Subject: A reusable rocket that hovers and lands

Hello,

We are a university flight-research group writing landing-guidance software, and we need something real to fly it on: an uncrewed rocket that takes off vertically, hovers, moves sideways and lands upright, then does it again the same day. We would build one a year.

It carries 25 kg of our sensors on top for at least 90 seconds of flight. Our site permit allows 3.8 kN of thrust, and we have declared an empty mass of 136 kg. The pad is smooth, swept concrete. Near the end of a flight it must take a touchdown at 2 m/s without damage, and at 1 m/s with the flight's whole propellant load after an aborted take-off. Standing on its own feet, it has to roll on a flat trolley through a door 3.2 m wide and 3.2 m high.

First flights hang on a tether from our crane, whose brake slips at 19 kN. The site stores liquid oxygen and isopropyl alcohol, fills helium to 207 bar, and supplies 24 V on the pad.

Nobody stands near it under pressure. If power or the radio link fails, it must make itself safe, and we want a way to end a flight that doesn't depend on the flight computer. Filling crews change every term, so it must not be possible to connect a propellant hose to the wrong tank.

This is a mid-priced research tool: money matters, but losing the vehicle costs more. An aluminium fabrication and machine shop will build it. They weld, turn and mill well and can pay for simple forms, but not for press or casting dies, and one certified welder does all the pressure work.

Please tell us plainly where a target can't be met.

Regards,
The flight-research group

---

**What 3.8 kN can lift**

Thrust is capped, so mass rules everything. I plan on 1.9 kg of propellant a second at full thrust, an exhaust speed of 3,800 / 1.9 = 2,000 m/s. If the vehicle lands at 180 kg with its payload, 90 s of pure hover needs 180 × e^(9.81 × 90 / 2,000) = 280 kg at the start, or 100 kg of propellant. Climbing, steering and poorer burning at low throttle cost more, so I carry 165 kg. Lift-off is then about 345 kg, and thrust is 3,800 / (345 × 9.81) = 1.12 times the weight. At the end, without payload, the engine must come down to 40 % of full thrust.

The other load cases are the two touchdowns and the 19 kN tether catch.

**One engine under two stacked spheres**

Four fixed engines could steer by differential throttling, but they need eight propellant throttles. One engine needs two, plus two steering actuators. I take one engine on a gimbal.

Tanks side by side would make a lower vehicle. But their centres would lie at least 342 mm off the axis, and 10 kg of uneven draining would pull it over with 34 N m. Stacked tanks stay on the axis however they drain. Oxygen goes below, so the cold line is short; the alcohol line can take the long way round.

Pumps for liquid oxygen are beyond this shop, so helium pushes both liquids. The chamber runs at 16 bar, the injector drops 5 bar on the oxygen and 4.5 on the fuel, and valves, lines and cooling passages get the rest of 24 bar. A sphere needs half the wall of a cylinder of the same radius. Both tanks are 660 mm spheres of 6061, spun soft over one form from 4.76 mm plate. Where spinning thins the wall by 30 %, it carries 2.4 × 325 / (2 × 3.33) = 117 MPa, and 176 in the proof at 36 bar; beside the lugs I estimate under 200 in the hardest landing and the tether catch. Welds left as they are would hold only about 100, so each tank is welded complete with its lugs, then quenched and aged to T6 as a whole. That brings the welds to about 240 MPa, and it means no welding on a tank afterwards.

Two bought 70-litre bottles stand on opposite sides. Each holds 70 × (207 − 24) / 24 = 534 litres of gas at tank pressure for a 144-litre tank; the rest covers chilling, purges and the roll jets.

**A cold tank in a warm frame**

Two laser-cut rings and sixteen sawn struts join the tanks. The oxygen tank shrinks by 1.3 mm in radius, so the lower ring isn't clamped to it: it slides on PTFE pads, with flanged bushes in slots. Moulded foam 25 mm thick covers that tank. The last stretch of its helium line is a hose, for the same reason.

On top, a windowed deck carries the payload. Three hoist rings clamp it to lugs on the fuel tank, so crane and tether pull on the tank and not on the deck's posts. Each ring is rated for 1,000 kg, so any two carry 19.6 kN in a straight pull; a bridle with legs a metre long takes only 2 % off that.

**Steering**

The engine has a 48 mm throat and an 84 mm exit. Fuel cools a copper liner before it burns; an ablative liner would wear away over repeated 90-second flights. The liner is turned in two pieces and brazed, and turned aluminium parts make up the jacket and injector.

Two crossed pairs of 12 mm pins give 7° each way. An actuator on a 160 mm lever needs 160 × sin 7° = 19.5 mm of stroke, and its buffers stop it at 21. A 150 W servo works through 3:1 gears and a ball screw of 4 mm lead, which makes 754:1 at the gimbal. With 85 % efficiency, 0.177 N m becomes 113 N m at 55°/s. Pin friction takes 3,800 × 0.1 × 0.006 = 2.3 N m, and a thrust line 10 mm off centre takes 38. The rest is for inertia and hose stiffness, which I can't calculate well. At rated torque the screw pushes with 113 / 0.16 = 706 N, and at the motor's peak of 0.45 N m with about 1,800 N; its bearings are rated for 2.9 kN.

A gimballed engine can't control roll. Two 15 N helium jets at a time, 335 mm from the axis, give 10 N m.

Each propellant has a ball valve as its throttle. The ball's friction is one to two newton metres, and the 81:1 gearmotor gives 10, because cold PTFE is stiff. A quarter turn takes about 0.2 s. A thin-necked stainless bonnet keeps each motor away from the cold body.

**Coming down on three feet**

Three feet always stand firm. Four at the same radius would resist tipping better, but cost about 5 kg more. The feet stand 1,582 mm out, so the tipping edge is 791 mm from the axis. Even with the mass centre midway between the tanks, 1,865 mm up, it tips only beyond 23°.

Crushable legs would work once, so each main strut has a bought gas-oil shock absorber in its head. It starts at 6 kN and holds 8 over 40 mm, while the foot rises about 180 mm and slides outward on a PTFE skid. At a mean of 7 kN the three absorb 840 J. The near-empty landing at 2 m/s needs 360 J plus 318 J for the drop; the fuelled one at 1 m/s needs 173 plus 609. With the legs fully in and the engine tilted, the nozzle still clears the pad by about 125 mm.

The 44.45 × 2.1 mm strut buckles at 14 kN. The 31.75 × 1.6 mm braces buckle at 3.9 kN, and a foot dragging with a friction of 0.7 pushes one with 3.1.

**Making itself safe**

Shut-off and pressurising valves are normally closed, and the tank vents normally open. Arming switch, stop button and an independent termination receiver sit in series with the power relays, so losing any of them stops the engine and vents both tanks. Relief valves and burst discs need no power. Oxygen fills through a keyed 7/8-14 coupling and alcohol through a 9/16-18 one, facing the other way.

One 24 V battery feeds the motors and most valves, the other the electronics and the purge valves. Looms run down outside the foam and hang in loops beside the two feed hoses, so the engine can swing.

**Building and servicing it**

For one vehicle a year, plates are laser-cut, tubes sawn or bent, fittings turned or milled, and boxes folded. Only the spun parts and the foam need forms. All pressure welds are in the two tanks, for the one certified welder. Tanks are proofed first, then joined by the frame. Deck, lines and legs follow, then thrust mount, throttles, engine and actuators, and last the boxes and bottles. The bottles come off once their straps, base screws and lines are undone, and the spark plug comes out sideways with the engine in place.

**Against the brief**

- Payload of 25 kg: met in lift; the deck's rim under its feet needs a load test at 5 g.
- Thrust of 3.8 kN: to be tested; the calculation gives that figure. If the stand shows more, the throttles' opening has to be limited.
- Empty mass of 136 kg: missed. That figure stays in the specification as the target, but my tally is about 155 kg before hoses and looms, which add a few kilograms to every mass used above. Tank shells and bottles make up 65 kg of it. The tanks are only about 60 % full at lift-off and the bottles are generous, so that is where I would save first. The model still has these larger tanks and bottles. Before release, smaller ones have to be drawn that take off at least 155 − 136 = 19 kg, plus the weight of hoses and looms; if they fall short, could you declare a higher mass?
- 90 s of flight: about 130 s of ideal hover; to be tested.
- A second flight the same day: to be tested; no part is used up in a normal flight.
- Touchdowns at 2 and 1 m/s: to be tested. If all three feet land together, the near-empty case needs 678 of the 840 J, but the fuelled one 782, too close for an assumed mean force. The absorbers' force curve has to be measured, and a longer stroke fitted if it falls short; one foot first has to be worked out and needs a drop test.
- Door: met without the payload, at 2.80 m wide and under 2.9 m high with the aerial's lead, which leaves 0.3 m for the trolley.
- Tether: the hoist rings meet 19 kN. The frame rings are estimated at 83 MPa where welding leaves about 100, so this needs a pull test. The slings rise through the payload's space, so the payload has to leave room for them.
- Oxygen, alcohol, 207 bar helium and 24 V: met.
- Safe on lost power, independent termination, hoses that can't be swapped: met.
- Nobody near it under pressure: met for the tanks, which are pressurised and vented by radio; missed for the bottles, whose valves are opened by hand at 207 bar. Those need remotely worked valves and a helium hose that fills and uncouples from a distance, which aren't in the model yet.
- Safe on a lost radio link: to be tested. A plain relay contact could stay closed without a signal, so the termination receiver is bought with one that opens when its signal stops. In the air that drops the vehicle: how long a dropout should it ride out?
- Cost: not costed; part prices and shop hours have to be added up before release.

Three more weak spots. A foot caught fast in a crack would buckle a brace, so it lands only on the swept pad. At half flow the injector's drop is only about 15 % of chamber pressure, and less below that, so rough burning at low throttle has to be looked for on the stand; if it shows, the injector needs smaller orifices. And 1.12 times the weight makes a slow lift-off: every kilogram added comes out of that margin.

design.py (build123d, millimetres) builds the pieces and their assembly, and ends with product, the parts list, where each made piece names the folder of its shop programs. Its other words: bodies: what moves as one, the first standing still; joins: how the copies of a body hold; joints: a tree, each at 0 in the pose drawn; stops: copies that meet at the end of a range; loops: pins that close a linkage; couples: gears, screws, belts and cables; cables: drawn only; order: each copy with the way it comes from, and how far; show: about six seconds of the product at work; carries: the load of its use; yearly: how many are made in a year; spec: the ratings, loads, sizes and flows of such a product; drives: what moves each axis; tools: tool points with their payload; balances: it walks, flies, swims or balances. Part 1 of 6:

FILE: design.py
"""Vertical-takeoff, vertical-landing rocket lander: one gimballed 3.8 kN engine on LOX and alcohol, helium-fed, on three legs."""

import math

from build123d import *


def sin(angle):
    return math.sin(math.radians(angle))


def cos(angle):
    return math.cos(math.radians(angle))


def tan(angle):
    return math.tan(math.radians(angle))


def polar(r, angle, z=0.0):
    return Vector(r * cos(angle), r * sin(angle), z)


def circle_of(r, count, start=0.0):
    return [(r * cos(start + k * 360 / count), r * sin(start + k * 360 / count)) for k in range(count)]


def corners(x, y):
    return [(x, y), (-x, y), (-x, -y), (x, -y)]


# Threads and stock
SAE_2, SAE_4, SAE_6, SAE_10 = 7.94, 11.11, 14.29, 22.23  # ports of SAE J1926-1: 5/16-24, 7/16-20, 9/16-18 and 7/8-14
# A port's O-ring cavity, diameter and depth. A stock drill cuts it, so its wall is straight where the standard's tapers
CAVITY, CAVITY_EDGE = {SAE_2: (8.9, 1.9), SAE_4: (12.1, 2.4), SAE_6: (15.5, 2.5), SAE_10: (23.5, 2.5)}, 0.2
# Fittings come with their rings, PTFE on the oxygen side; elbows, tees and valves that must point one way have adjustable studs. Neither is drawn
SURVEY_THREAD = 15.88  # 5/8-11 aerial mount
PITCH = {3: 0.5, 4: 0.7, 5: 0.8, 6: 1, 8: 1.25, 10: 1, 12: 1.75, 20: 1, 30: 1.5, SAE_2: 1.058, SAE_4: 1.27, SAE_6: 1.411, SAE_10: 1.814, SURVEY_THREAD: 2.309}
CORE = {3: 2.5, 4: 3.3, 5: 4.2, 6: 5, 8: 6.8, 10: 9, 12: 10.2, 20: 19, 30: 28.5, SAE_2: 6.9, SAE_4: 9.9, SAE_6: 12.9, SAE_10: 20.5}
CLEAR = {3: 3.4, 4: 4.5, 5: 5.5, 6: 6.6, 8: 8.2, 12: 13}
COUNTERBORE = {3: 6.5, 4: 8, 6: 11}
STUD = {SAE_2: 6, SAE_4: 9, SAE_6: 10, SAE_10: 12.7}  # thread length of a fitting
PORT = {SAE_2: 8, SAE_4: 12, SAE_6: 13, SAE_10: 16}  # thread depth of its port
SEAL_GROOVE = {2: (1.55, 2.65)}  # O-ring cord: depth and width of its groove
LIP_SEAL_T, LIP_SEAL_W, GLAND_W, SLIP = 1.5, 2.4, 2.6, 0.06  # spring-energised PTFE seals, their open glands, and the play of what they sit on
LIP_T, LIP_HEEL, LIP_SPREAD = 0.4, 0.8, 0.15  # a seal's lips and heel, and how far each lip stands out of its gland when free
DOWEL_D, DOWEL_L, DOWEL_SEAT, DOWEL_FIT = 4, 10, 5.5, 0.03
FEED_D, FEED_WALL, FEED_BEND, FEED_BORE = 15.875, 1.2, 38, 12.5  # 5/8 inch propellant lines
GAS_D, GAS_WALL, GAS_BEND, GAS_BORE = 9.525, 0.9, 25, 7  # 3/8 inch helium lines
CLIP_W, CLIP_BAND, CLIP_CUSHION, CLIP_REACH = 12.7, 0.5, 1.9, 20  # cushioned P-clips hold the two long lines every 0.6 m or less
CLIP_WALL, CLIP_FOOT_T = CLIP_BAND + CLIP_CUSHION, 2 * CLIP_BAND
TAB_W, TAB_T, TAB_L, TAB_HOLE = 15.875, 6.35, 32, 25  # the welded tabs that they are screwed to
WASHER = (6.4, 12, 1.6)  # ISO 7089 M6

# Tanks: LOX below, alcohol above, 144 litres each at 24 bar
LOX_Z, FUEL_Z = 1450, 2280
TANK_R, TANK_WALL, POLE_HOLE = 330, 4.76, 64  # bare spheres
POLE_H = math.sqrt(TANK_R**2 - (POLE_HOLE / 2) ** 2)
FOAM_R, FOAM_GAP = 355, 4
BOSS_FLANGE, BOSS_LIP, BOSS_D, BOSS_FLATS = 75, 5, 58, 48
HEADER_H, HEADER_FLATS_Z, HEADER_PORT_Z, HEADER_BORE = 94, 52, 70, 12
HEADER_PORTS, LOX_HEADER_PORTS = {0: SAE_6, 90: SAE_6, 180: SAE_4, 270: SAE_6}, {0: SAE_6, 90: SAE_10, 270: SAE_4}
DIFFUSER_D, DIFFUSER_L, DIFFUSER_HOLE, DIFFUSER_ROWS = 24, 38, 7, (-27, -16)
LOX_OUTLET_L, FUEL_OUTLET_L, OUTLET_PORT, OUTLET_FLATS_L, OUTLET_BORE = 118, 56, 20, 40, 15
LOX_FILL_ANGLE = 240  # from the feed port: the oxygen is filled on the side opposite the alcohol
BAFFLE_T, BAFFLE_DROP, BAFFLE_R = 1.52, 60, 280
VANE_R, VANE_TOP = (45, 140), -255
LUG_T = 12.7
FRAME_LUG_H, FRAME_LUG_FOOT, FRAME_LUG_R, FRAME_LUG_SCREWS = 180, 85, 384, (352, 374)
LEG_LUG_SPAN, LEG_LUG_EAR = (-45, -174), 19
LEG_PAD_T, LEG_PAD_DIP, LEG_PAD_ARC, LEG_PAD_VENT = 6.35, 19.5, 15, 8  # doublers under the leg and brace lugs, 26 clear of the girth seam
LUG_PAD_T, LUG_PAD_ARC, FRAME_PAD_RISE, DECK_PAD_RISE = 3.42, 11.7, 24, 57.5  # doublers under the frame and deck lugs
DECK_LUG_ANGLES, DECK_LUG_R, DECK_LUG_T, DECK_LUG_SPAN, DECK_LUG_TOP = (30, 150, 270), 178, 25.4, (133, 222), 198  # the deck is clamped to the upper tank
COLD_SLOT = 3  # the full LOX tank shrinks by 1.3 in radius
SLIDE_D, SLIDE_BORE, SLIDE_FLANGE, SLIDE_FLANGE_T, SLIDE_PLAY, SLIDE_SLOT = 11, 6.2, 20, 2.5, 0.1, 11.3  # the bushes on which the frame lets it shrink
SLIDE_PAD_T, SLIDE_PAD_SIZE = 0.76, (46, 19)
BRACE_LUG_DIP, BRACE_LUG_R, BRACE_LUG_PITCH, BRACE_LUG_ROOT, BRACE_LUG_EAR = 48, 442, 32, 60, 15
BRACE_LUG_T, BRACE_LUG_HOLE, CLEVIS_GAP = 7.94, (388, 48), 18.1  # two cheeks at each node
THRUST_LUG_SPAN, THRUST_LUG_SOLE, THRUST_LUG_ROOT, THRUST_LUG_SCREWS = (66, 170), 92, 136, (136, 158)

# The LOX tank's vent, relief valve and burst disc blow outward from a block under the upper ring, on the side opposite the switches
VENT_ANGLE, VENT_R, VENT_BLOCK, VENT_PORTS, VENT_GALLERY, VENT_SCREWS = 312.5, 368, (40, 32, 120), (-28, -62, -92), (1.5, 10), [(10, 0), (-10, 0)]
STACK_R, STACK_TOP, STACK_LEAN = 265, 2790, 25  # the fuel's vent blows upward, and leans away from the switches

# Frame between the tanks, and the cage with its wrap round the fuel tank
RING_IN, RING_OUT, RING_T = 338, 390, 4.76
LOWER_RING_Z, UPPER_RING_Z = LOX_Z + FRAME_LUG_H + SLIDE_PAD_T, FUEL_Z - FRAME_LUG_H - RING_T
TRUSS_R, TRUSS_BAYS, TRUSS_START, TRUSS_GAP, TRUSS_D, TRUSS_WALL = 363, 8, 42.5, 3.3, 19.05, 1.6  # the struts land as near the lugs as the slide bushes let them
BAY = 360 / TRUSS_BAYS
LOX_LUG_ANGLES = [TRUSS_START + 90 * k for k in range(4)]
FUEL_LUG_ANGLES = [angle - BAY / 2 for angle in LOX_LUG_ANGLES]
POST_ANGLES = [angle + BAY / 2 for angle in LOX_LUG_ANGLES]
WRAP_R, WRAP_T, LOWER_WRAP_H, WRAP_GAP, WRAP_SCREW_EDGE = 385, 0.46, 172, 10, 30
POST_D, POST_L = 12.7, 495  # behind the wrap
POST_R, POST_Z = WRAP_R - POST_D / 2 - 0.02, UPPER_RING_Z + RING_T
UPPER_WRAP_H = POST_L - LOWER_WRAP_H - WRAP_GAP - 1
WRAP_HOLES = [45 + 90 * k for k in range(4)]
WRAP_SCREW_ROWS = [WRAP_SCREW_EDGE, LOWER_WRAP_H - WRAP_SCREW_EDGE, LOWER_WRAP_H + WRAP_GAP + WRAP_SCREW_EDGE, LOWER_WRAP_H + WRAP_GAP + UPPER_WRAP_H - WRAP_SCREW_EDGE]
DECK_Z = POST_Z + POST_L
DECK_TOP = DECK_Z + RING_T
DECK_HOLE_R, DECK_WINDOW, DECK_SPOKE = 155, (205, 345), 50
RING_SLOT_R, RING_SLOT_W, RING_SLOT_ARC, RING_SLOT_BAYS = 364, 20, 22, (0, 1, 2, 4, 7)  # the upper ring is lightened in the bays that carry nothing
PAYLOAD_R, PAYLOAD_RISE = 362, 180  # a payload brings its own four legs, which clear the fittings
RAIL, RAIL_WALL, RAIL_X, RAIL_Y, RAIL_L = 25.4, 1.6, -385, 100, 890
RIVET_NUT_D, RIVET_NUT_L, RIVET_NUT_HEAD = 7, 12, 1

# Helium bottles: 70 litres each at 207 bar
BOTTLE_ANGLES, BOTTLE_RADIUS = (245, 65), 560
BOTTLE_R, BOTTLE_WALL, BOTTLE_L, BOTTLE_DOME, BOTTLE_BOSS, BOTTLE_BOSS_D = 152.4, 7, 1204, 95, 18, 50
SLEEVE_R, SLEEVE_T, SLEEVE_Z, SLEEVE_H = BOTTLE_R + 0.05, 0.3, 1805, 570
STIRRUP_D, STIRRUP_WALL, STIRRUP_BEND, STIRRUP_Z = 25.4, 3, 76, 1413
STIRRUP_POINTS = [(328, 180, LOWER_RING_Z), (328, 180, 1545), (BOTTLE_RADIUS, 135, STIRRUP_Z)]
SEAT_D, SEAT_T, SEAT_SCREWS = 62, 12, [(19.5, 0), (-19.5, 0)]  # the screws go into the bottle's base boss
BOTTLE_Z = STIRRUP_Z + STIRRUP_D / 2 + SEAT_T
PAD_T, PAD_GAP, SADDLE_T, SADDLE_R, SADDLE_ARC, SADDLE_SCREW = 6, 4, 15.88, 186, 48, (400, 70)
STRAP_T, STRAP_TAB, STRAP_SCREW_R = 1.21, 20, 163
STRAP_GAP, STRAP_SHIM_D = 6, 10
SPACER_D, SPACER_WALL, SPACER_L = 12.7, 3, 78.5
REGULATOR_OUT, REGULATOR_SOCKET, REGULATOR_PITCH, GAUGE_FACE = 28, 38, 13, 36
LOW_PORT_FACE, LOW_PORTS = 42, {45: SAE_4, 315: SAE_6}  # a sensor and a relief valve on the regulated side

# Legs: three tripods, each a main strut with a shock absorber in its head, and two braces. The strut takes 4.4 times the foot's load.
# A shock starts at 6 kN, above the fuelled weight, and holds 8 kN over its stroke, in which the foot rises 180 mm: at a mean of 7 kN the three take 1.1 m/s fuelled
# and 2.4 m/s near-empty with the payload, at 5 g or less. The strut buckles at 14 kN, a brace at 3.9.
# On the skids' friction of 0.3 the braces only pull, with 5.5 kN at most; a foot that drags with 0.7 pulls one with 8.6 kN or pushes it with 3.1, and twists the strut with 60 N m.
LEG_ANGLES, NODE_ANGLES = (270, 30, 150), (330, 90, 210)
ROOT, FOOT = Vector(395, 0, 1351), Vector(1530, 0, 59)
LEG_L = (ROOT - FOOT).length
LEG_LEAN = math.degrees(math.atan2(FOOT.X - ROOT.X, ROOT.Z - FOOT.Z))
STRUT_D, STRUT_WALL = 44.45, 2.1
HEAD_D, HEAD_SPAN = 58, (-150, -55)
HEAD_SKIRT, HEAD_FLOOR, ROD_SEAT, ROD_SCREW_Z = 2.5, -66, -46, -39
SHOCK_D, SHOCK_L, SHOCK_FLANGE, SHOCK_ROD, SHOCK_STROKE, SHOCK_BOLT_Z = 40, 135, 6, 20, 40, -240
SHOCK_TOP = HEAD_FLOOR - SHOCK_STROKE - 5
GUIDE_KEY_Z, GUIDE_KEY_W, GUIDE_KEY_L, GUIDE_KEY_PLAY, GUIDE_KEY_CORNER = -130, 12, 20, 0.1, 3.5  # two keys keep the strut from turning in its head
FORK_TOP, FORK_FLATS, FORK_SLOT, FORK_DEPTH = 17, 39.8, 15, 32
ROOT_PIN, ROOT_BUSH_L = (12, 40, 10, 16, 18, 9), 7  # shoulder screw of ISO 7379: shoulder, thread and head, each with its length
FOOT_D, FOOT_SHOULDER, FOOT_COLLAR, FOOT_SPIGOT = 44, 140, 10, 20
FOOT_NECK, FOOT_WEB, FOOT_CHEEK, FOOT_EAR, FOOT_SLOT_Z, FOOT_TOE, FOOT_TOE_H, FOOT_BORE = 14, 16, 8, 16, -10, 31, 24, 32  # a fork of three cheeks holds both braces in double shear
SKID_D, SKID_H, SKID_FLARE, SKID_EDGE = 60, 22, 10, 6
SKID_PIN = (8, 10, 6, 11, 13, 5.5)  # a shoulder screw of ISO 7379 keeps the skid without squeezing it
SKID_HOLE, SKID_SEAT, SKID_RECESS = CLEAR[SKID_PIN[0]], SKID_PIN[1] - 0.1, SKID_PIN[4] + 1
SOLE_Z = -(FOOT.Z - SKID_H) / cos(LEG_LEAN)
STRUT_L = LEG_L + SHOCK_TOP - SHOCK_FLANGE - FOOT_SHOULDER
BRACE_D, BRACE_WALL, PLUG_L, PLUG_SPIGOT, PLUG_TIP = 31.75, 1.6, 42, 10, 14
PLUG_BORE, PLUG_BORE_L = 20, 24
CONE_D, CONE_TIP, CONE_H = 18, 12, 3
EYE_D, EYE_W, BALL_D, BALL_W, EYE_SHANK, EYE_REACH, JAM_T = 24, 9, 15.875, 12, 42, 28, 4  # M8 rod end, ISO 12240-4 series K

# On the right leg, two clamps carry a plate with camera, video recorder and laser altimeter. Places on the plate run outward and upward from the first clamp
CAMERA_LEG, CAMERA_S, CLAMP_SPAN, CAMERA_PLATE_T, CAMERA_PLATE_EDGE = 1, 202, 140, 3.04, 10
CAMERA_AT, CAMERA_SIZE, LENS = (-22, -79), (56, 60, 42), ((40, 22), (62, 24))  # barrel and hood: diameter, length
RECORDER_OUTLINE, RECORDER_H = [(-44, -40, 0, 6), (80, -40, 0, 14), (80, 78, 0, 48), (-14, 78, 0, 8), (-44, 34, 0, 8)], 36
ALTIMETER_AT, ALTIMETER_D, ALTIMETER_L = (-76, -66), 38, 84
CAMERA_SCREWS, ALTIMETER_FOOT, ALTIMETER_SCREWS = [(12, 18), (-12, -18)], (22, 60, 22), [(0, 20), (0, -20)]
CLAMP_T, CLAMP_H, CLAMP_REACH, CLAMP_SLIT, CLAMP_SCREW, CLAMP_FOOT, CLAMP_PITCH, CLAMP_PLAY, CLAMP_EDGE = 19.05, 30, 36, 3, 29, (104, 8), 46, 0.05, 0.5

# Thrust mount and gimbal
GIMBAL_Z, GIMBAL_RANGE, LEVER = 760, 7, 160
PLATE_T, THRUST_RING_Z, THRUST_RING_HOLE = 9.53, 1052, 76
YOKE_H, YOKE_W, YOKE_BASE, YOKE_EAR, YOKE_GAP, YOKE_SCREWS = 36, 36, 12, 14, 72.2, corners(22, 9)
THRUST_PLATE_Z, LEVER_Z = GIMBAL_Z + YOKE_H, GIMBAL_Z - YOKE_H - PLATE_T
THRUST_STRUT_D, THRUST_STRUT_WALL, THRUST_STRUT_R = 31.75, 3.2, (48, 105)
THRUST_PLATE_R, SHELF_W = 76, 64
THRUST_WINDOW, THRUST_WINDOW_ANGLES = (122, 48), (240, 300)  # the radius and size of two lightening holes
THRUST_EAR_X, THRUST_EAR_Y = (60, 222, 239, 266), (FEED_D / 2 + CLIP_WALL + TAB_T, 32, 66)  # an arm for a clamp on the fuel line
GIMBAL_W, GIMBAL_T, GIMBAL_CORNER, GIMBAL_HOLE = 70, 28, 22, 40
PIN_D, PIN_L, PIN_FLANGE, PIN_FLANGE_T, PIN_SCREW_R, PIN_PLAY = 12, 26, 34, 3, 12, 0.03
BUSH_D, BUSH_L, BUSH_FLANGE, BUSH_FLANGE_T, BUSH_PRESS = 14, 12, 20, 1, 0.04
CLEVIS_L, CLEVIS_W, CLEVIS_EAR, CLEVIS_BASE, CLEVIS_PITCH = 40, 34, 12, 20, 12
ACTUATOR_ANGLES = (180, 270)
ACTUATOR_L = THRUST_RING_Z - YOKE_H - GIMBAL_Z

# Gimbal actuator, from its upper eye downward: 3:1 spur stage, then 12 x 4 ball screw with the motor beside it
MODULE, PINION_TEETH, WHEEL_TEETH, BACKLASH, SCREW_LEAD, STROKE, BUFFER_T = 1, 20, 60, 0.06, 4, 21, 3
CENTRES = MODULE * (PINION_TEETH + WHEEL_TEETH) / 2
CASE_TOP, CASE_H, CASE_FLOOR, CASE_R, CASE_WALL, LID_T, LID_BOSS = -47, 26, 8, (40, 26), 7, 5, 22
CASE_Z = CASE_TOP - CASE_H
LID_SCREWS = [(36.5 * cos(a), 36.5 * sin(a)) for a in (75, 150, 210, 285)] + [(CENTRES + 22.5 * cos(a), 22.5 * sin(a)) for a in (45, -45)]
BARREL_W, BARREL_L, BARREL_BORE, BARREL_LIP, BARREL_THROAT, BARREL_SCREWS = 38.1, 121, 27, 5, 18, corners(14, 14)
BEARING_D, BEARING_BORE, BEARING_W, BEARING_PROUD, SHIM_T = 22, 8, 7, 2, 0.3  # two angular contact bearings 708, face to face; the shim is chosen to clamp them
BEARING_Z = CASE_Z + BEARING_PROUD - 2 * BEARING_W
WHEEL_W, WHEEL_HUB, WHEEL_HUB_D, WHEEL_HOLE, WHEEL_HOLES = 8, 9, 12.4, 12, circle_of(18, 6, 30)
KEY, KEY_L, KEYWAY_R = 2, 10, BEARING_BORE / 2 + 1  # DIN 6885
WHEEL_Z = CASE_Z + BEARING_PROUD + WHEEL_HUB
MOTOR_SHAFT, MOTOR_SHAFT_L, MOTOR_FLAT, MOTOR_PILOT, MOTOR_D, MOTOR_L, MOTOR_SCREWS = 6, 25, 2.5, 15, 40, 89, circle_of(14.5, 4, 45)
PINION_Z, PINION_W, PINION_HUB, PINION_HUB_D, PINION_TURN = 10, 9.5, 6, 15, 180 / PINION_TEETH
SET_SCREW_L, SET_SCREW_Z, KEY_HOLE = 4, PINION_Z + PINION_W + PINION_HUB / 2, 3.5
SCREW_D, SCREW_END, NUT_D, NUT_L, NUT_NOSE = 12, -176, 24, 24, 10
RAM_TOP, RAM_HEAD_D, RAM_HEAD_L, RAM_D, RAM_BORE, RAM_BORE_L, GUIDE_DROP = -138, 26, 23, 20, 13, 64, 18
RAM_L = ACTUATOR_L - EYE_REACH + RAM_TOP
GUIDE_Z, GUIDE_SLOT = RAM_TOP - GUIDE_DROP, 7.1
NOSE_L, NOSE_FLANGE, NOSE_FLANGE_T = RAM_TOP - RAM_HEAD_L - STROKE - BUFFER_T - (CASE_Z - BARREL_L), 49, 8
SENSOR_Z, SENSOR_SIZE, SENSOR_HOLES, MAGNET = -154, (38, 76, 8), [(14.5, 25), (-14.5, -25)], (3, 2)

# Throttle, about its ball, with the flow along x
THROTTLE_ANGLES, THROTTLE_R = (120, 0), 165
BODY_L, BODY_W, BODY_BELOW, BODY_ABOVE, BODY_THREAD, BODY_CORE, BODY_BORE, LEAD_IN = 70, 44, 22, 26, 12.5, 15, 27, 0.6
THROTTLE_Z = THRUST_PLATE_Z + PLATE_T + BODY_BELOW
BODY_SCREWS, BONNET_SCREWS, BONNET_DOWELS = [(20, 16), (-20, -16)], corners(21, 17), [(27, 0), (-27, 0)]
VALVE_BALL, BALL_END, BALL_VENT, BALL_SLOT, BALL_SLOT_Z, TANG_PLAY, TONGUE_PLAY = 25, 10.5, 2, 5, 8, 0.07, 0.1
VALVE_SEAT, SEAT_PRELOAD, SEAT_SPRING = (7.5, 14.5), 0.03, (19, 26, 1.5)  # the spring's bore, outside and fitted height
END_NOSE, END_THREAD, END_RELIEF, END_HEX, END_FLATS = 10.5, 7, 3, 16, 34.925
END_L = END_NOSE + END_THREAD + END_RELIEF + END_HEX
STEM_D, STEM_NECK_Z, STEM_SEAL_Z, STEM_COLLAR, STEM_COLLAR_T, STEM_SHANK, STEM_TOP, STEM_SLOT, STEM_SLOT_L = 12, 13, 19.3, 37, 4, 18, 58, 6, 9
STEM_HOLE, STEM_RING_L, STEM_RING_GAP = 12.5, 4, 1  # the stem runs in two split guide rings, and touches no metal
STOP_R, STOP_D, STOP_HOLE, STOP_L, STOP_SEAT = 13.5, 6, 5.97, 12, 8.5
BONNET_H, BONNET_BASE, BONNET_BASE_D, BONNET_NECK, BONNET_FLANGE, BONNET_FLANGE_D, BONNET_VENT = 42, 9, 63, 22, 6, 43, 6
BONNET_PLAY, PILOT_PLAY, STEM_FLOAT, THRUST_WASHER = 0.5, 0.03, 0.05, (18.2, 26, 1.5)
BONNET_SLOT = 1  # the second dowel runs in a slot, as the cold body shrinks more than the bonnet
GEARHEAD_D, GEARHEAD_L, GEARMOTOR_L, GEARHEAD_PILOT, GEARHEAD_PILOT_L, GEARHEAD_SCREWS = 42, 66, 152, 28, 2.5, circle_of(17.5, 4, 45)
SHUTOFF_SOCKET, TEE_L, TEE_BRANCH, FILL_SOCKET, FILL_BRANCH, PRESS_SOCKET, SWIVEL_L = 62, 62, (24, 21), 60, (24, 39), 70, 36
FITTING_SOCKET, GAS_FITTING_SOCKET, CHECK_L, ELBOW_H, ELBOW_ARM, SOCKET_L, GAS_SOCKET_L = 16, 12, 62, 26, 46, 18, 14
JUNCTION_SIZE, JUNCTION_PITCH, ENGINE_JUNCTION_AT, DECK_JUNCTION_AT = (50, 70, 32), 22, (125, 60), (177, 303)
VENT_VALVE_L, COOLER_L = 112, 100  # the cooling element keeps the LOX tank's sensor warm

# Engine, from its nozzle exit upward: 3.8 kN at 16 bar in the chamber, on 1.9 kg of propellant a second
THROAT_R, THROAT_Z, THROAT_BLEND, EXIT_ANGLE, INLET_ANGLE, CHAMBER_R = 24, 72, 30, 15, 30, 45
LINER_WALL, COOLANT_GAP, JACKET_BORE, LINER_FIT = 2.5, 0.7, 100, 0.1
EXIT_FLANGE, LINER_JOINT, LINER_LAP, LINER_TOP, LINER_RING, LINER_RING_D = 10, 122, 8, 275, (180, 185), 104
CHANNELS, CHANNEL_W, FILLER_HOLE, FILLER_LIP_R = 16, 3.969, 6, 49.2
MANIFOLD_D, MANIFOLD_TOP, INLET_Z, INLET_FACE, INLET_W = 92, 38, 27, 66, 36
BOSS_BAND, PROBE_FACE, PROBE_BOSS, PROBE_D, PROBE_L = 0.5, 60, 20, 3, 17
JACKET_D, JACKET_L, FLANGE_D, JACKET_FLANGE, TIE_SCREWS = 110, 195, 138, 18, circle_of(61, 8, 22.5)
COLLAR_TOP, INJECTOR_FLANGE, DOME_FLANGE, DOME_H, DOME_D, DOME_SPIGOT = 297, 10, 9, 20, 106, 6
INJECTOR_TOP = COLLAR_TOP + INJECTOR_FLANGE
INJECTOR_RIM, INJECTOR_FACE, INJECTOR_FACE_R, INJECTOR_NECK, INJECTOR_LAND, INJECTOR_FLOOR = 265, 272, 28, 72, 285, 283
# The orifices drop 5 bar on the LOX and 4.5 on the fuel at full thrust, and still 15 % of the chamber's pressure at the landing's half flow
LOX_CAVITY, LOX_WELL, ORIFICES, LOX_ORIFICE, FUEL_ORIFICE, FUEL_TILT = 84, 56, 16, (22, 1.85), (35, 1.5), 35
FILM_ORIFICE, FILM_TILT, FILM_SPOT = (42.5, 1), 15, (2.5, 2.5)
ENGINE_H, ENGINE_POSTS, LOX_INLET_R = INJECTOR_TOP + DOME_H, circle_of(44, 4, 45), 31
ENGINE_Z = LEVER_Z - SPACER_L - ENGINE_H
IGNITER_D, IGNITER_FLATS, IGNITER_H, IGNITER_PILOT, IGNITER_NOSE, IGNITER_BORE, IGNITER_PORT_Z, SPARK_Z = 30, 26, 44, 16, 12, 6, 17, 27
IGNITER_FLANGE, IGNITER_EAR, IGNITER_SCREWS, ORIFICE_L = 6, 5.5, circle_of(22, 2, 60), 16
TORCH_OXYGEN, TORCH_FUEL, SNUBBER_BORE, SNUBBER_ARM = 0.8, 0.25, 0.5, (18, 14)  # bores; the reach and height of the snubber's port

# Boxes on the left: width, height, depth, slope of the lid, height of the centre
BOX_T, BOX_BEND, BOX_LIP, BOX_SCREW_EDGE = 1.21, 1.3, 20, 14
AVIONICS_BOX, RADIO_BOX = (280, 440, 150, 65, 1870), (280, 124, 160, 40, 2228)
BOARD_T, STANDOFF_H, BOARD_EDGE = 1.6, 10, 4
DRIVE_BOARD, CONTROLLER_BOARD, POWER_BOARD = (56, 100), (120, 120), (106, 120)
DRIVE_BOARD_AT, CONTROLLER_AT, POWER_BOARD_AT = [(59 * (k - 1.5), -125) for k in range(4)], (-56, -10), (63, -10)
BRIDGE_Y, BRIDGE_SIZE, BRIDGE_T, BRIDGE_SCREWS, HEAD_HOLE = 150, (220, 62), 6.35, corners(RAIL_Y, 22), 11
COMPUTER_AT, INERTIAL_AT, INERTIAL_DOWELS, INERTIAL_SLOT = (-40, 0), (50, 0), [(0, 24), (0, -24)], 1.5  # on the bridge
MODULE_PITCH = 22
MODULE_SIZE = {"computer": (96, 90, 45), "inertial": (58, 62, 40), "radio": (110, 70, 28)}
GROMMET_HOLE, GROMMET_BORE, GROMMET_D, TIE_HOLE, TIE_OFFSET = 32, 26, 40, 4, (5, 27)
# Once its cables are in, each grommet is sealed with silicone, which isn't drawn
FLOOR_GROMMETS, BACK_GROMMETS = [(x, 55) for x, _ in DRIVE_BOARD_AT], [(-65, 75), (-15, 75), (35, 75)]
SIDE_GROMMET, RADIO_GROMMET = (130, 70), (-10, 70)  # on the far walls: height, depth
DRIVE_PLUGS = {"supply": (-9, 34), "bus in": (17, 34), "bus out": (17, 23), "motor": (-8, -34), "sensor": (17, -34)}
CONTROLLER_PLUGS = {"engine": (-34, 14), "deck": (6, 14), "vent": (-20, 50), "press": (-8, 50), "tank": (4, 50), "computer": (34, 50), "supply": (46, 14), "bus": (-22, -52)}
POWER_PLUGS = {"motor battery": (24, 20), "logic battery": (-8, 32), "controller": (-42, 46), "charge": (-45, 30), "master": (-45, 14), "termination": (-42, -2), "arming": (-44, -12), "stop": (-44, -22),
               **{f"drive {k + 1}": (-27 + 18 * k, -46) for k in range(4)}}
SWITCHES, SWITCH_Z, SWITCH_HOLE = {"Stop button": -185, "Arming switch": -135, "Master switch": -90, "Charge socket": -45}, 105, 16.2  # on the far wall, the stop button within reach from the ground

# Three open shelves above the boxes: the telemetry radio, the satellite receiver with the whip aerial, and the flat aerial
SHELVES_Z, SHELF_DEPTH, SHELF_T, SHELF_BEND, SHELF_BACK, SHELF_LIP, WHIP_DROP = (2325, 2425, 2525), 148, 1.9, 2, 28, 32, 20
SHELF_PLAN, SHELF_WINDOW = ((113, 14), (38, 126)), (55, 44, 36)  # half its width at two depths; the place and size of its cable ways
SHELF_MIDDLE, SHELF_PITCH, LEAD_HOLE = 78, 38, 14
TELEMETRY_SIZE, RECEIVER_SIZE, PANEL_AERIAL, PANEL_INSET = (34, 110, 66), (38, 124, 66), (110, 270, 18), 20
FIN_T, FIN_H, FIN_PITCH, SOCKET_D, SOCKET_H = 2.5, 8, 11, 18, 16  # of the units' cases

# Two batteries lie between the tanks, in neighbouring gaps of the truss: one hangs from the upper ring, the other stands on the lower
BATTERY_ANGLES, BATTERY_SIZE, BATTERY_SCREWS = (TRUSS_START + 5 * BAY, TRUSS_START + 5.5 * BAY), (110, 150, 70), corners(40, 55)
HANGER_T, HANGER_R, HANGER_L, HANGER_REACH, HANGER_SCREWS, BATTERY_DROP, HANGER_WINDOW = 3.42, 332, 220, 46, [(32, 30), (32, -30)], 140, (52, 130)

# On the deck
MAST_AT, MAST_D, MAST_L, MAST_STUD, AERIAL_D, AERIAL_H = (200, 335), 19.05, 150, 14, 130, 26
JET_R, JET_BLOCK, JET_SCREWS = 335, (22, 14, 48, 26), [(-15, 17), (-15, -17)]  # inward, outward, width, height

# The service panel stands on the LOX tank's shoulder, beside the bottle: the helium comes down into its block, which carries a gauge and a hand vent
PRESSURANT_ANGLE, SERVICE_Z, SERVICE_BLOCK, SERVICE_INLET = 261, 1840, (140, 24, 42), 16  # places on the block run from its inlet
HAND_VALVE_X, GAUGE_X = 46, 104
GALLERY_D, GALLERY_MOUTH, DRILL_POINT, SERVICE_SCREWS = 10, 28, 118, [(23, -13), (78, -13)]
SERVICE_STAND, STAND_T, STAND_RIM = (10, 92), 6.35, 18
GAUGE_D, GAUGE_T, GAUGE_DROP, HAND_VALVE_Z, KNOB_D = 63, 24, 52, 42, 42


# ---------------------------------------------------------------- Features that many pieces share
DOWN = (Align.CENTER, Align.CENTER, Align.MAX)
UP = (Align.CENTER, Align.CENTER, Align.MIN)


def frame(origin, z_dir, x_dir=None):
    return Location(Plane(origin, x_dir=x_dir, z_dir=z_dir))


def under(x, y, z):
    """A place that looks down."""
    return Pos(x, y, z) * Rot(180, 0, 0)


def radial(r, angle, z):
    """A place that looks outward, with its x upward."""
    return frame(polar(r, angle, z), polar(1, angle), (0, 0, 1))


def each(hosts, *places):
    return [host * place for host in hosts for place in places]


def outline(points, plane=Plane.XZ):
    """A closed sketch. A third number chamfers that corner, a fourth rounds it."""
    with BuildSketch(plane) as sketch:
        Polygon(*[p[:2] for p in points], align=None)
        for x, y, *size in points:
            if size:
                corner = sketch.vertices().sort_by_distance((x, y, 0))[0]
                chamfer(corner, size[0]) if size[0] else fillet(corner, size[1])
    return sketch.sketch


def hull(circles):
    """The sketch of a belt round circles (x, y, r), given anticlockwise."""
    normals = []
    for (x0, y0, r0), (x1, y1, r1) in zip(circles, circles[1:] + circles[:1]):
        normals.append(math.degrees(math.atan2(y1 - y0, x1 - x0) - math.acos((r0 - r1) / math.hypot(x1 - x0, y1 - y0))))
    with BuildSketch() as sketch:
        with BuildLine():
            for k, (x, y, r) in enumerate(circles):
                nx, ny, nr = circles[(k + 1) % len(circles)]
                arc = CenterArc((x, y), r, normals[k - 1], (normals[k] - normals[k - 1]) % 360)
                Line(arc @ 1, Vector(nx, ny) + polar(nr, normals[k]))
        make_face()
    return sketch.sketch


def folded(points, thickness, radius, plane=Plane.XZ):
    """The section of a sheet whose outer side follows the points, turning left."""
    ways = [(Vector(b) - Vector(a)).normalized() for a, b in zip(points, points[1:])]
    lefts = [Vector(-w.Y, w.X) for w in ways]
    inner = [Vector(p) + (a + b) * (thickness / (1 + a.dot(b))) for p, a, b in zip(points, lefts[:1] + lefts, lefts + lefts[-1:])]
    ends = (0, len(points) - 1)
    outside = [p if k in ends else (*p, 0, radius + thickness) for k, p in enumerate(points)]
    inside = [(p.X, p.Y) if k in ends else (p.X, p.Y, 0, radius) for k, p in enumerate(inner)]
    return outline(outside + inside[::-1], plane)


def seal_groove(r, z, cord, inward=False):
    """Profile points of an O-ring groove that begins at z in a face of radius r."""
    depth, width = SEAL_GROOVE[cord]
    floor = r + depth if inward else r - depth
    return [(r, z), (floor, z), (floor, z + width), (r, z + width)]


def drilled(places, d, depth):
    with Locations(*places):
        Cylinder(d / 2, depth, align=DOWN, mode=Mode.SUBTRACT)


def lead_in(places, d, size=LEAD_IN):
    """A chamfer that lets a seal or a tube into a bore."""
    with Locations(*places):
        Cone(d / 2, d / 2 + size, size, align=DOWN, mode=Mode.SUBTRACT)


def tapped(places, d, depth, core=None):
    """Threaded holes; the core hole goes three pitches deeper, or to the depth given."""
    drilled(places, CORE[d], core or depth + 3 * PITCH[d])
    drilled(places, d, depth)


def cavities(places, d):
    """The seats of the O-rings in ports of a thread."""
    drilled(places, *CAVITY[d])
    lead_in(places, CAVITY[d][0], CAVITY_EDGE)


def ported(places, d, core=None):
    tapped(places, d, PORT[d], core)
    cavities(places, d)


def gland(d):
    """The bore round a lip seal on a shaft of that size."""
    return d + 2 * LIP_SEAL_T


def open_gland(d, z):
    """Profile points of a gland in the mouth of a bore, from a face at z inward."""
    return [(gland(d) / 2, z, CAVITY_EDGE), (gland(d) / 2, z - GLAND_W), (d / 2, z - GLAND_W)]


def at_height(points, z):
    return [Pos(x, y, z) for x, y in points]


def from_below(points, z):
    return [under(x, y, z) for x, y in points]


def holes(points, d):
    with Locations(*points):
        Circle(d / 2, mode=Mode.SUBTRACT)


def flats(across, z0, z1, angles):
    """Spanner or port flats on a round piece."""
    with Locations(*[Rot(0, 0, a) * Pos(across / 2, 0, z0) for a in angles]):
        Box(30, 100, z1 - z0, align=(Align.MIN, Align.CENTER, Align.MIN), mode=Mode.SUBTRACT)


def stack(*steps, at=Location()):
    """Round, hexagon and square steps (shape, size, from, to) on one axis."""
    for shape, size, z0, z1 in steps:
        with BuildSketch(Plane(at).offset(z0)) as section:
            if shape == "round":
                Circle(size / 2)
            else:
                RegularPolygon(size / 2, 6 if shape == "hex" else 4, major_radius=False, rotation=0 if shape == "hex" else 45)
        extrude(section.sketch, z1 - z0)


def tube(d, wall, length, mitre=0.0):
    """A sawn tube along z with parallel ends."""
    with BuildPart() as piece:
        with BuildSketch(Plane.XY.offset(-d)):
            Circle(d / 2)
            Circle(d / 2 - wall, mode=Mode.SUBTRACT)
        extrude(amount=length + 2 * d)
        split(bisect_by=Plane((0, 0, 0), z_dir=(sin(mitre), 0, cos(mitre))), keep=Keep.TOP)
        split(bisect_by=Plane((0, 0, length), z_dir=(sin(mitre), 0, cos(mitre))), keep=Keep.BOTTOM)
    return piece.part


def bent_tube(points, d, wall, radius):
    """A tube through the corner points, with the first as its origin; one radius, or one for each bend."""
    points = [Vector(p) - Vector(points[0]) for p in points]
    with BuildPart() as piece:
        with BuildLine():
            FilletPolyline(*points, radius=radius)
        with BuildSketch(Plane((0, 0, 0), z_dir=points[1])):
            Circle(d / 2)
            Circle(d / 2 - wall, mode=Mode.SUBTRACT)
        sweep()
    return piece.part


def lean(a, b):
    """How far the line from a up to b leans from upright."""
    return (b - a).get_angle(Vector(0, 0, 1))


def along(a, b):
    """The place of a mitred tube that runs from a up to b."""
    way = (b - a).normalized()
    return frame(a, way, Vector(0, 0, 1) - way * way.Z)


def point(place, *xyz):
    return (place * Pos(*xyz)).position


def gear_outline(teeth):
    """Involute teeth of 20 degrees, the first on +x."""
    pitch_r = MODULE * teeth / 2
    base, root, tip = pitch_r * cos(20), pitch_r - 1.25 * MODULE, pitch_r + MODULE

    def half_angle(r):
        roll = math.acos(min(base / r, 1))
        return math.degrees((math.pi * MODULE / 2 - BACKLASH) / (2 * pitch_r) + tan(20) - math.radians(20) - math.tan(roll) + roll)

    start = root + 0.3 * MODULE
    flank = [(r, half_angle(r)) for r in (start + (tip - start) * k / 4 for k in range(5))]
    toe = flank[0][1] + math.degrees(0.25 * MODULE / root)
    with BuildSketch() as sketch:
        with BuildLine():
            for a in (k * 360 / teeth for k in range(teeth)):
                Line(polar(root, a - toe), polar(start, a - flank[0][1]))
                Spline(*[polar(r, a - h) for r, h in flank])
                Line(polar(tip, a - flank[-1][1]), polar(tip, a + flank[-1][1]))
                Spline(*[polar(r, a + h) for r, h in flank[::-1]])
                Line(polar(start, a + flank[0][1]), polar(root, a + toe))
                Line(polar(root, a + toe), polar(root, a + 360 / teeth - toe))
        make_face()
    return sketch.sketch


# ---------------------------------------------------------------- Tanks
def make_tank_shell():
    with BuildPart() as shell:
        with BuildSketch(Plane.XZ):
            Circle(TANK_R)
            Circle(TANK_R - TANK_WALL, mode=Mode.SUBTRACT)
            with Locations((POLE_HOLE / 2, 0)):
                Rectangle(TANK_R, 2 * TANK_R, align=(Align.MIN, Align.MAX), mode=Mode.INTERSECT)
        revolve(axis=Axis.Z)
    return shell.part


def boss_profile(length):
    """Spigot, weld flange and neck of a pole boss."""
    spigot = POLE_HOLE / 2 - 0.3
    return [(spigot, -BOSS_LIP, 0.5), (spigot, 0), (BOSS_FLANGE / 2, 0), (BOSS_FLANGE / 2, BOSS_LIP, 0.5), (BOSS_D / 2, BOSS_LIP), (BOSS_D / 2, length, 1), (0, length)]


def tank_header(ports):
    """The top boss: side ports, a top port, and a diffuser that spreads the helium sideways."""
    with BuildPart() as header:
        revolve(outline([(0, -DIFFUSER_L), (DIFFUSER_D / 2, -DIFFUSER_L, 1), (DIFFUSER_D / 2, -BOSS_LIP), *boss_profile(HEADER_H)]), Axis.Z)
        flats(BOSS_FLATS, HEADER_FLATS_Z, HEADER_H, (0, 90, 180, 270))
        drilled([Pos(0, 0, HEADER_H)], HEADER_BORE, HEADER_H + DIFFUSER_L - 7)
        ported([Pos(0, 0, HEADER_H)], SAE_6)
        for angle, thread in ports.items():
            ported([radial(BOSS_FLATS / 2, angle, HEADER_PORT_Z)], thread, BOSS_FLATS / 2 - 2)
        drilled([radial(DIFFUSER_D / 2, 90 * k, z) for k, z in enumerate(DIFFUSER_ROWS)], DIFFUSER_HOLE, DIFFUSER_D)
    return header.part


def make_tank_header():
    return tank_header(HEADER_PORTS)


def make_lox_header():
    return tank_header(LOX_HEADER_PORTS)


VENT_OUTLETS = [radial(VENT_BLOCK[0] / 2, 0, z) for z in VENT_PORTS]
VENT_INLET, VENT_FOOT = radial(VENT_BLOCK[0] / 2, 180, VENT_PORTS[-1]), under(VENT_GALLERY[0], 0, -VENT_BLOCK[2])


def make_vent_block():
    """It hangs by its top. A plugged gallery joins the inlet to three ports that look outward, and drains back to the tank."""
    depth, width, height = VENT_BLOCK
    with BuildPart() as block:
        with BuildSketch():
            Rectangle(depth, width)
        extrude(amount=-height)
        drilled([VENT_FOOT], VENT_GALLERY[1], height + VENT_PORTS[0] + 8)
        ported([VENT_FOOT], SAE_6)
        ported(VENT_OUTLETS, SAE_6, depth / 2 - VENT_GALLERY[0])
        ported([VENT_INLET], SAE_10, depth / 2)
        tapped(at_height(VENT_SCREWS, 0), 5, 13)
    return block.part


def tank_outlet(length, sides, ports):
    """The bottom boss, with the feed port on +x; the LOX tank's has a fill port too."""
    with BuildPart() as outlet:
        revolve(outline([(0, -BOSS_LIP), *boss_profile(length)]), Axis.Z)
        flats(BOSS_FLATS, length - OUTLET_FLATS_L, length, sides)
        drilled([under(0, 0, -BOSS_LIP)], OUTLET_BORE, BOSS_LIP + length - OUTLET_PORT + 12)
        ported([radial(BOSS_FLATS / 2, angle, length - OUTLET_PORT) for angle in ports], SAE_10, BOSS_FLATS / 2 - 2)
    return outlet.part


def make_lox_outlet():
    return tank_outlet(LOX_OUTLET_L, (0, 120, 240), (0, LOX_FILL_ANGLE))


def make_fuel_outlet():
    return tank_outlet(FUEL_OUTLET_L, (0, 90, 180, 270), (0,))


def make_slosh_baffle():
    with BuildPart() as baffle:
        with BuildSketch():
            Circle(math.sqrt((TANK_R - TANK_WALL) ** 2 - BAFFLE_DROP**2))
            Circle(BAFFLE_R, mode=Mode.SUBTRACT)
            holes(circle_of(BAFFLE_R + 20, 12), 16)  # drain holes
        extrude(amount=BAFFLE_T)
    return baffle.part


def make_outlet_vane():
    with BuildPart() as vane:
        with BuildSketch():
            add(outline([(VANE_R[0], -TANK_R), (VANE_R[1], -TANK_R), (VANE_R[1], VANE_TOP, 0, 15), (VANE_R[0], VANE_TOP, 0, 15)], Plane.XY))
            Circle(TANK_R - TANK_WALL, mode=Mode.INTERSECT)
        extrude(amount=BAFFLE_T)
    return vane.part


def make_frame_lug():
    """Lugs are drawn about the centre of their tank."""
    with BuildPart() as lug:
        with BuildSketch():
            add(outline([(250, FRAME_LUG_FOOT), (TANK_R, FRAME_LUG_FOOT), (FRAME_LUG_R, FRAME_LUG_H - 24, 0, 12), (FRAME_LUG_R, FRAME_LUG_H), (250, FRAME_LUG_H)], Plane.XY))
            Circle(TANK_R + LUG_PAD_T, mode=Mode.SUBTRACT)
        extrude(amount=LUG_T)
        tapped([frame((r, FRAME_LUG_H, LUG_T / 2), (0, 1, 0)) for r in FRAME_LUG_SCREWS], 6, 16)
    return lug.part


def make_deck_lug():
    """It carries the deck sideways, and the whole vehicle when it hangs on the crane or the tether."""
    (inner, outer), top = DECK_LUG_SPAN, DECK_Z - FUEL_Z
    toe = math.sqrt((TANK_R + LUG_PAD_T) ** 2 - outer**2)
    with BuildPart() as lug:
        with BuildSketch():
            add(outline([(inner, toe - 10), (outer, toe - 10), (outer, toe + 6), (DECK_LUG_TOP, top), (inner, top)], Plane.XY))
            Circle(TANK_R + LUG_PAD_T, mode=Mode.SUBTRACT)
        extrude(amount=DECK_LUG_T)
        tapped([frame((DECK_LUG_R, top, DECK_LUG_T / 2), (0, 1, 0))], 12, 22.5, 26)
    return lug.part


def doubler(thickness, arc):
    """A dished disc that spreads a lug's load into the shell; its hole lets the weld's air out."""
    with BuildPart() as pad:
        with BuildSketch(Plane.XZ):
            Circle(TANK_R + thickness)
            Circle(TANK_R, mode=Mode.SUBTRACT)
            Polygon((LEG_PAD_VENT / 2, -FOAM_R), (FOAM_R * tan(arc), -FOAM_R), (LEG_PAD_VENT / 2, -LEG_PAD_VENT / 2 / tan(arc)), align=None, mode=Mode.INTERSECT)
        revolve(axis=Axis.Z)
    return pad.part


def make_leg_pad():
    """In the hardest landing the shell, thinned by the spinning, bears 170 MPa at its rim."""
    return doubler(LEG_PAD_T, LEG_PAD_ARC)


def make_lug_pad():
    """It and the shell under it stay below 200 MPa, in the hardest landing and when the tether catches."""
    return doubler(LUG_PAD_T, LUG_PAD_ARC)


def make_leg_lug():
    (top, bottom), seat = LEG_LUG_SPAN, TANK_R + LEG_PAD_T
    with BuildPart() as lug:
        with BuildSketch():
            add(hull([(ROOT.X, ROOT.Z - LOX_Z, LEG_LUG_EAR), (seat + 2, top - 10, 10), (250, top - 10, 10), (250, bottom + 10, 10), (seat - 30, bottom + 10, 10)]))
            Circle(seat, mode=Mode.SUBTRACT)
        extrude(amount=LUG_T)
        drilled([Pos(ROOT.X, ROOT.Z - LOX_Z, LUG_T)], BUSH_D, LUG_T)
    return lug.part


def make_brace_lug():
    """One cheek of a node: two stand on a doubler, with the braces' eyes between them. The second is welded through from outside."""
    eyes = [(BRACE_LUG_R, -BRACE_LUG_PITCH), (BRACE_LUG_R, BRACE_LUG_PITCH)]
    with BuildPart() as lug:
        with BuildSketch():
            add(hull([*[(x, y, BRACE_LUG_EAR) for x, y in eyes], (300, BRACE_LUG_ROOT - 8, 10), (300, 8 - BRACE_LUG_ROOT, 10)]))
            Circle(math.sqrt((TANK_R + LEG_PAD_T) ** 2 - (CLEVIS_GAP / 2) ** 2), mode=Mode.SUBTRACT)
            holes([(BRACE_LUG_HOLE[0], 0)], BRACE_LUG_HOLE[1])
        extrude(amount=BRACE_LUG_T)
        drilled(at_height(eyes, BRACE_LUG_T), CLEAR[8], BRACE_LUG_T)
    return lug.part

def make_thrust_lug():
    inner, outer = THRUST_LUG_SPAN
    sole, root = THRUST_RING_Z + PLATE_T - LOX_Z, 2 - math.sqrt(TANK_R**2 - THRUST_LUG_ROOT**2)
    with BuildPart() as lug:
        with BuildSketch():
            add(outline([(THRUST_LUG_SOLE, sole), (outer, sole), (outer, sole + 20), (THRUST_LUG_ROOT, root), (inner, root), (inner, -TANK_R - 6)], Plane.XY))
            Circle(TANK_R, mode=Mode.SUBTRACT)
        extrude(amount=LUG_T)
        tapped([frame((r, sole, LUG_T / 2), (0, -1, 0)) for r in THRUST_LUG_SCREWS], 6, 14)
    return lug.part


NOTCH_W = LUG_T + 2 * FOAM_GAP
LOWER_FOAM_DIP = math.degrees(math.atan(tan(BRACE_LUG_DIP) * cos(60)))  # the lower segments go on along this slope, between their lugs


def foam_section(side, span):
    with BuildSketch(Plane.XZ.rotated((0, 0, -span / 2))) as section:
        Circle(FOAM_R)
        Circle(TANK_R, mode=Mode.SUBTRACT)
        with Locations((BOSS_FLANGE / 2 + FOAM_GAP, 0)):
            Rectangle(FOAM_R, 2 * FOAM_R, align=(Align.MIN, Align.MIN if side > 0 else Align.MAX), mode=Mode.INTERSECT)
    return section.sketch


def make_upper_insulation():
    """A quarter of the blanket above the LOX tank's girth, recessed for the doublers and notched for the frame lugs."""
    with BuildPart() as segment:
        with BuildPart(mode=Mode.PRIVATE) as shadows:
            with Locations(*[frame(point(Rot(0, 0, a) * Rot(0, -FRAME_PAD_RISE, 0), TANK_R * cos(LUG_PAD_ARC), 0, 0), (1, 0, 0)) for a in (45, -45)]):
                Cylinder(TANK_R * sin(LUG_PAD_ARC) + 2 * FOAM_GAP, 300)
        with BuildPart(mode=Mode.PRIVATE) as recess:
            Sphere(TANK_R + LUG_PAD_T + 1, rotation=(0, 0, 180))
            add(shadows.part, mode=Mode.INTERSECT)
        revolve(foam_section(1, 90), Axis.Z, 90)
        add(recess.part, mode=Mode.SUBTRACT)
        with Locations(*[Rot(0, 0, a) * Pos(TANK_R, 0, FRAME_LUG_FOOT - FOAM_GAP) for a in (45, -45)]):
            Box(200, NOTCH_W, FRAME_LUG_H - FRAME_LUG_FOOT + 2 * FOAM_GAP, align=UP, mode=Mode.SUBTRACT)
    return segment.part


def make_lower_insulation():
    """A third of the blanket below the girth, recessed for the doublers, slit for a leg's lug, and notched for brace and thrust lugs."""
    slope, reach = Rot(0, LOWER_FOAM_DIP, 0), TANK_R * sin(LEG_PAD_ARC) + 2 * FOAM_GAP
    with BuildPart() as segment:
        with BuildPart(mode=Mode.PRIVATE) as shadows:
            with Locations(slope * Pos(TANK_R, 0, TANK_R * sin(LOWER_FOAM_DIP - LEG_PAD_DIP - LEG_PAD_ARC) - 2 * FOAM_GAP)):
                Box(300, 2 * reach, 250, align=UP)
            with Locations(*[frame(point(Rot(0, 0, a) * Rot(0, BRACE_LUG_DIP, 0), TANK_R * cos(LEG_PAD_ARC), 0, 0), point(slope, 1, 0, 0)) for a in (60, -60)]):
                Cylinder(reach, 300)
        with BuildPart(mode=Mode.PRIVATE) as recess:
            Sphere(TANK_R + LEG_PAD_T + 1, rotation=(90, 90, 0))
            add(shadows.part, mode=Mode.INTERSECT)
        revolve(foam_section(-1, 120), Axis.Z, 120)
        add(recess.part, mode=Mode.SUBTRACT)
        with Locations(slope * Pos(TANK_R, 0, TANK_R * sin(LOWER_FOAM_DIP) + LEG_LUG_SPAN[1] - FOAM_GAP)):
            Box(300, NOTCH_W, 250, align=UP, mode=Mode.SUBTRACT)
        for a in (60, -60):
            with Locations(Rot(0, 0, a) * Rot(0, BRACE_LUG_DIP, 0) * Pos(FOAM_R, 0, 0)):
                Box(200, 2 * (BRACE_LUG_ROOT + FOAM_GAP), CLEVIS_GAP + 2 * (BRACE_LUG_T + FOAM_GAP), mode=Mode.SUBTRACT)
            with Locations(Rot(0, 0, a) * Pos(sum(THRUST_LUG_SPAN) / 2, 0, -TANK_R)):
                Box(THRUST_LUG_SPAN[1] - THRUST_LUG_SPAN[0] + 4 * FOAM_GAP, NOTCH_W, 200, mode=Mode.SUBTRACT)
    return segment.part


# ---------------------------------------------------------------- Frame, cage and bottle cradles
def turned_points(points, angles):
    return [(x * cos(a) - y * sin(a), x * sin(a) + y * cos(a)) for a in angles for x, y in points]


def moved_points(points, centres):
    return [(cx + x, cy + y) for cx, cy in centres for x, y in points]


SADDLE_HOLES = turned_points([SADDLE_SCREW, (SADDLE_SCREW[0], -SADDLE_SCREW[1])], BOTTLE_ANGLES)
POST_HOLES = turned_points([(POST_R, 0)], POST_ANGLES)
LOX_LUG_HOLES = turned_points([(r, 0) for r in FRAME_LUG_SCREWS], LOX_LUG_ANGLES)
FUEL_LUG_HOLES = turned_points([(r, 0) for r in FRAME_LUG_SCREWS], FUEL_LUG_ANGLES)
HANGER_HOLES = [turned_points([(HANGER_R + x, y) for x, y in HANGER_SCREWS], [angle]) for angle in BATTERY_ANGLES]
JET_ANGLES = [angle - 90 for angle in BOTTLE_ANGLES]
JET_HOLES = turned_points([(JET_R + x, y) for x, y in JET_SCREWS], JET_ANGLES)
PAYLOAD_HOLES = turned_points([(PAYLOAD_R, 0)], [angle + s * BAY / 2 for angle in BOTTLE_ANGLES for s in (1, -1)])  # beside two posts, and out of the jets' way
HOIST_HOLES = turned_points([(DECK_LUG_R, 0)], DECK_LUG_ANGLES)
MAST_HOLES, VENT_HOLES = turned_points([(MAST_AT[0], 0)], MAST_AT[1:]), turned_points([(VENT_R + x, y) for x, y in VENT_SCREWS], [VENT_ANGLE])
DECK_JUNCTION_HOLES = turned_points([(DECK_JUNCTION_AT[0], s * JUNCTION_PITCH) for s in (1, -1)], DECK_JUNCTION_AT[1:])
TRUSS_ENDS = (polar(TRUSS_R, TRUSS_GAP, LOWER_RING_Z + RING_T), polar(TRUSS_R, BAY / 2 - TRUSS_GAP, UPPER_RING_Z))


def saddle_ears():
    for x, y in SADDLE_HOLES:
        with Locations(Pos(x, y) * Rot(0, 0, math.degrees(math.atan2(y, x))) * Pos(-20, 0)):
            SlotCenterToCenter(40, 26)


def make_lower_ring():
    with BuildPart() as ring:
        with BuildSketch():
            Circle(RING_OUT)
            saddle_ears()
            with Locations(*[(RAIL_X - RAIL / 2 + 12, s * RAIL_Y) for s in (1, -1)]):
                RectangleRounded(RAIL + 36, RAIL + 12, 6)
            Circle(RING_IN, mode=Mode.SUBTRACT)
            holes(SADDLE_HOLES, CLEAR[6])
            with Locations(*[Rot(0, 0, a) * Pos(r, 0) for a in LOX_LUG_ANGLES for r in FRAME_LUG_SCREWS]):
                SlotCenterToCenter(COLD_SLOT, SLIDE_SLOT, mode=Mode.SUBTRACT)
        extrude(amount=RING_T)
        drilled(at_height(HANGER_HOLES[1], RING_T), 5, RING_T)  # M5
    return ring.part


SLIDE_L = SLIDE_PAD_T + RING_T + SLIDE_PLAY
SLIDE_PITCH = (FRAME_LUG_SCREWS[1] - FRAME_LUG_SCREWS[0]) / 2


def make_slide_bush():
    """Its screw clamps it to the lug; the ring stays free to slide under its flange."""
    bore, top = SLIDE_BORE / 2, SLIDE_L + SLIDE_FLANGE_T
    with BuildPart() as bush:
        revolve(outline([(bore, 0), (SLIDE_D / 2, 0, 0.3), (SLIDE_D / 2, SLIDE_L), (SLIDE_FLANGE / 2, SLIDE_L), (SLIDE_FLANGE / 2, top, 0.5), (bore, top)]), Axis.Z)
    return bush.part


def make_slide_pad():
    with BuildPart() as pad:
        with BuildSketch():
            RectangleRounded(*SLIDE_PAD_SIZE, 3)
            holes([(s * SLIDE_PITCH, 0) for s in (1, -1)], SLIDE_SLOT)
        extrude(amount=SLIDE_PAD_T)
    return pad.part


def make_clip_tab():
    """Its foot is welded to the edge of a plate."""
    with BuildPart() as tab:
        Box(TAB_W, TAB_T, TAB_L, align=UP)
        drilled([radial(TAB_T / 2, 90, TAB_HOLE)], 5, TAB_T)  # M5
    return tab.part


def make_upper_ring():
    with BuildPart() as ring:
        with BuildSketch():
            Circle(RING_OUT)
            with Locations(*[(RAIL_X + 15, s * RAIL_Y) for s in (1, -1)]):
                Rectangle(30, RAIL)
            Circle(RING_IN, mode=Mode.SUBTRACT)
            holes(FUEL_LUG_HOLES + POST_HOLES, CLEAR[6])
            holes(VENT_HOLES, CLEAR[5])
            for bay in RING_SLOT_BAYS:
                SlotArc(Edge.make_circle(RING_SLOT_R, start_angle=-RING_SLOT_ARC / 2, end_angle=RING_SLOT_ARC / 2), RING_SLOT_W, TRUSS_START + bay * BAY, mode=Mode.SUBTRACT)
        extrude(amount=RING_T)
        drilled(at_height(HANGER_HOLES[0], RING_T), 5, RING_T)  # M5
    return ring.part


def make_truss_strut():
    return tube(TRUSS_D, TRUSS_WALL, (TRUSS_ENDS[1] - TRUSS_ENDS[0]).length, lean(*TRUSS_ENDS))


def box_screws(box):
    return corners(RAIL_Y, box[1] / 2 - BOX_SCREW_EDGE)


RAIL_Z = LOWER_RING_Z + RING_T
RAIL_HOLES = [box[4] + s * (box[1] / 2 - BOX_SCREW_EDGE) - RAIL_Z for box in (AVIONICS_BOX, RADIO_BOX) for s in (-1, 1)]
RAIL_HOLES += [AVIONICS_BOX[4] + BRIDGE_Y + y - RAIL_Z for x, y in BRIDGE_SCREWS if x > 0] + [z - BOX_SCREW_EDGE - RAIL_Z for z in SHELVES_Z]


def make_box_rail():
    with BuildPart() as rail:
        with BuildSketch():
            Rectangle(RAIL, RAIL)
            Rectangle(RAIL - 2 * RAIL_WALL, RAIL - 2 * RAIL_WALL, mode=Mode.SUBTRACT)
        extrude(amount=RAIL_L)
        drilled([radial(RAIL / 2, 180, z) for z in RAIL_HOLES], RIVET_NUT_D, RAIL_WALL)
    return rail.part


STIRRUP_PATH = STIRRUP_POINTS + [(a, -b, z) for a, b, z in STIRRUP_POINTS[::-1]]


def make_stirrup():
    return bent_tube(STIRRUP_PATH, STIRRUP_D, STIRRUP_WALL, STIRRUP_BEND)


def make_bottle_seat():
    """Screwed to the bottle, it can't swing in: the stirrup hangs it from the ring."""
    with BuildPart() as seat:
        revolve(outline([(0, 0), (SEAT_D / 2, 0, 4), (SEAT_D / 2, SEAT_T, 0.5), (0, SEAT_T)]), Axis.Z)
        drilled(at_height(SEAT_SCREWS, SEAT_T), CLEAR[5], SEAT_T)
    return seat.part


def make_cage_post():
    with BuildPart() as post:
        Cylinder(POST_D / 2, POST_L, align=UP)
        tapped([Pos(0, 0, POST_L), under(0, 0, 0)], 6, 14)
        drilled([radial(POST_D / 2, 0, z) for z in WRAP_SCREW_ROWS], 4, POST_D)  # M4
    return post.part


def wrap(height):
    """A rolled band with its seam on +x, midway between two posts."""
    with BuildPart() as band:
        with BuildSketch():
            Circle(WRAP_R + WRAP_T)
            Circle(WRAP_R, mode=Mode.SUBTRACT)
        extrude(amount=height)
        drilled([radial(WRAP_R + 2, a, z) for a in WRAP_HOLES for z in (WRAP_SCREW_EDGE, height - WRAP_SCREW_EDGE)], CLEAR[4], 4)
    return band.part


def make_lower_wrap():
    return wrap(LOWER_WRAP_H)


def make_upper_wrap():
    return wrap(UPPER_WRAP_H)
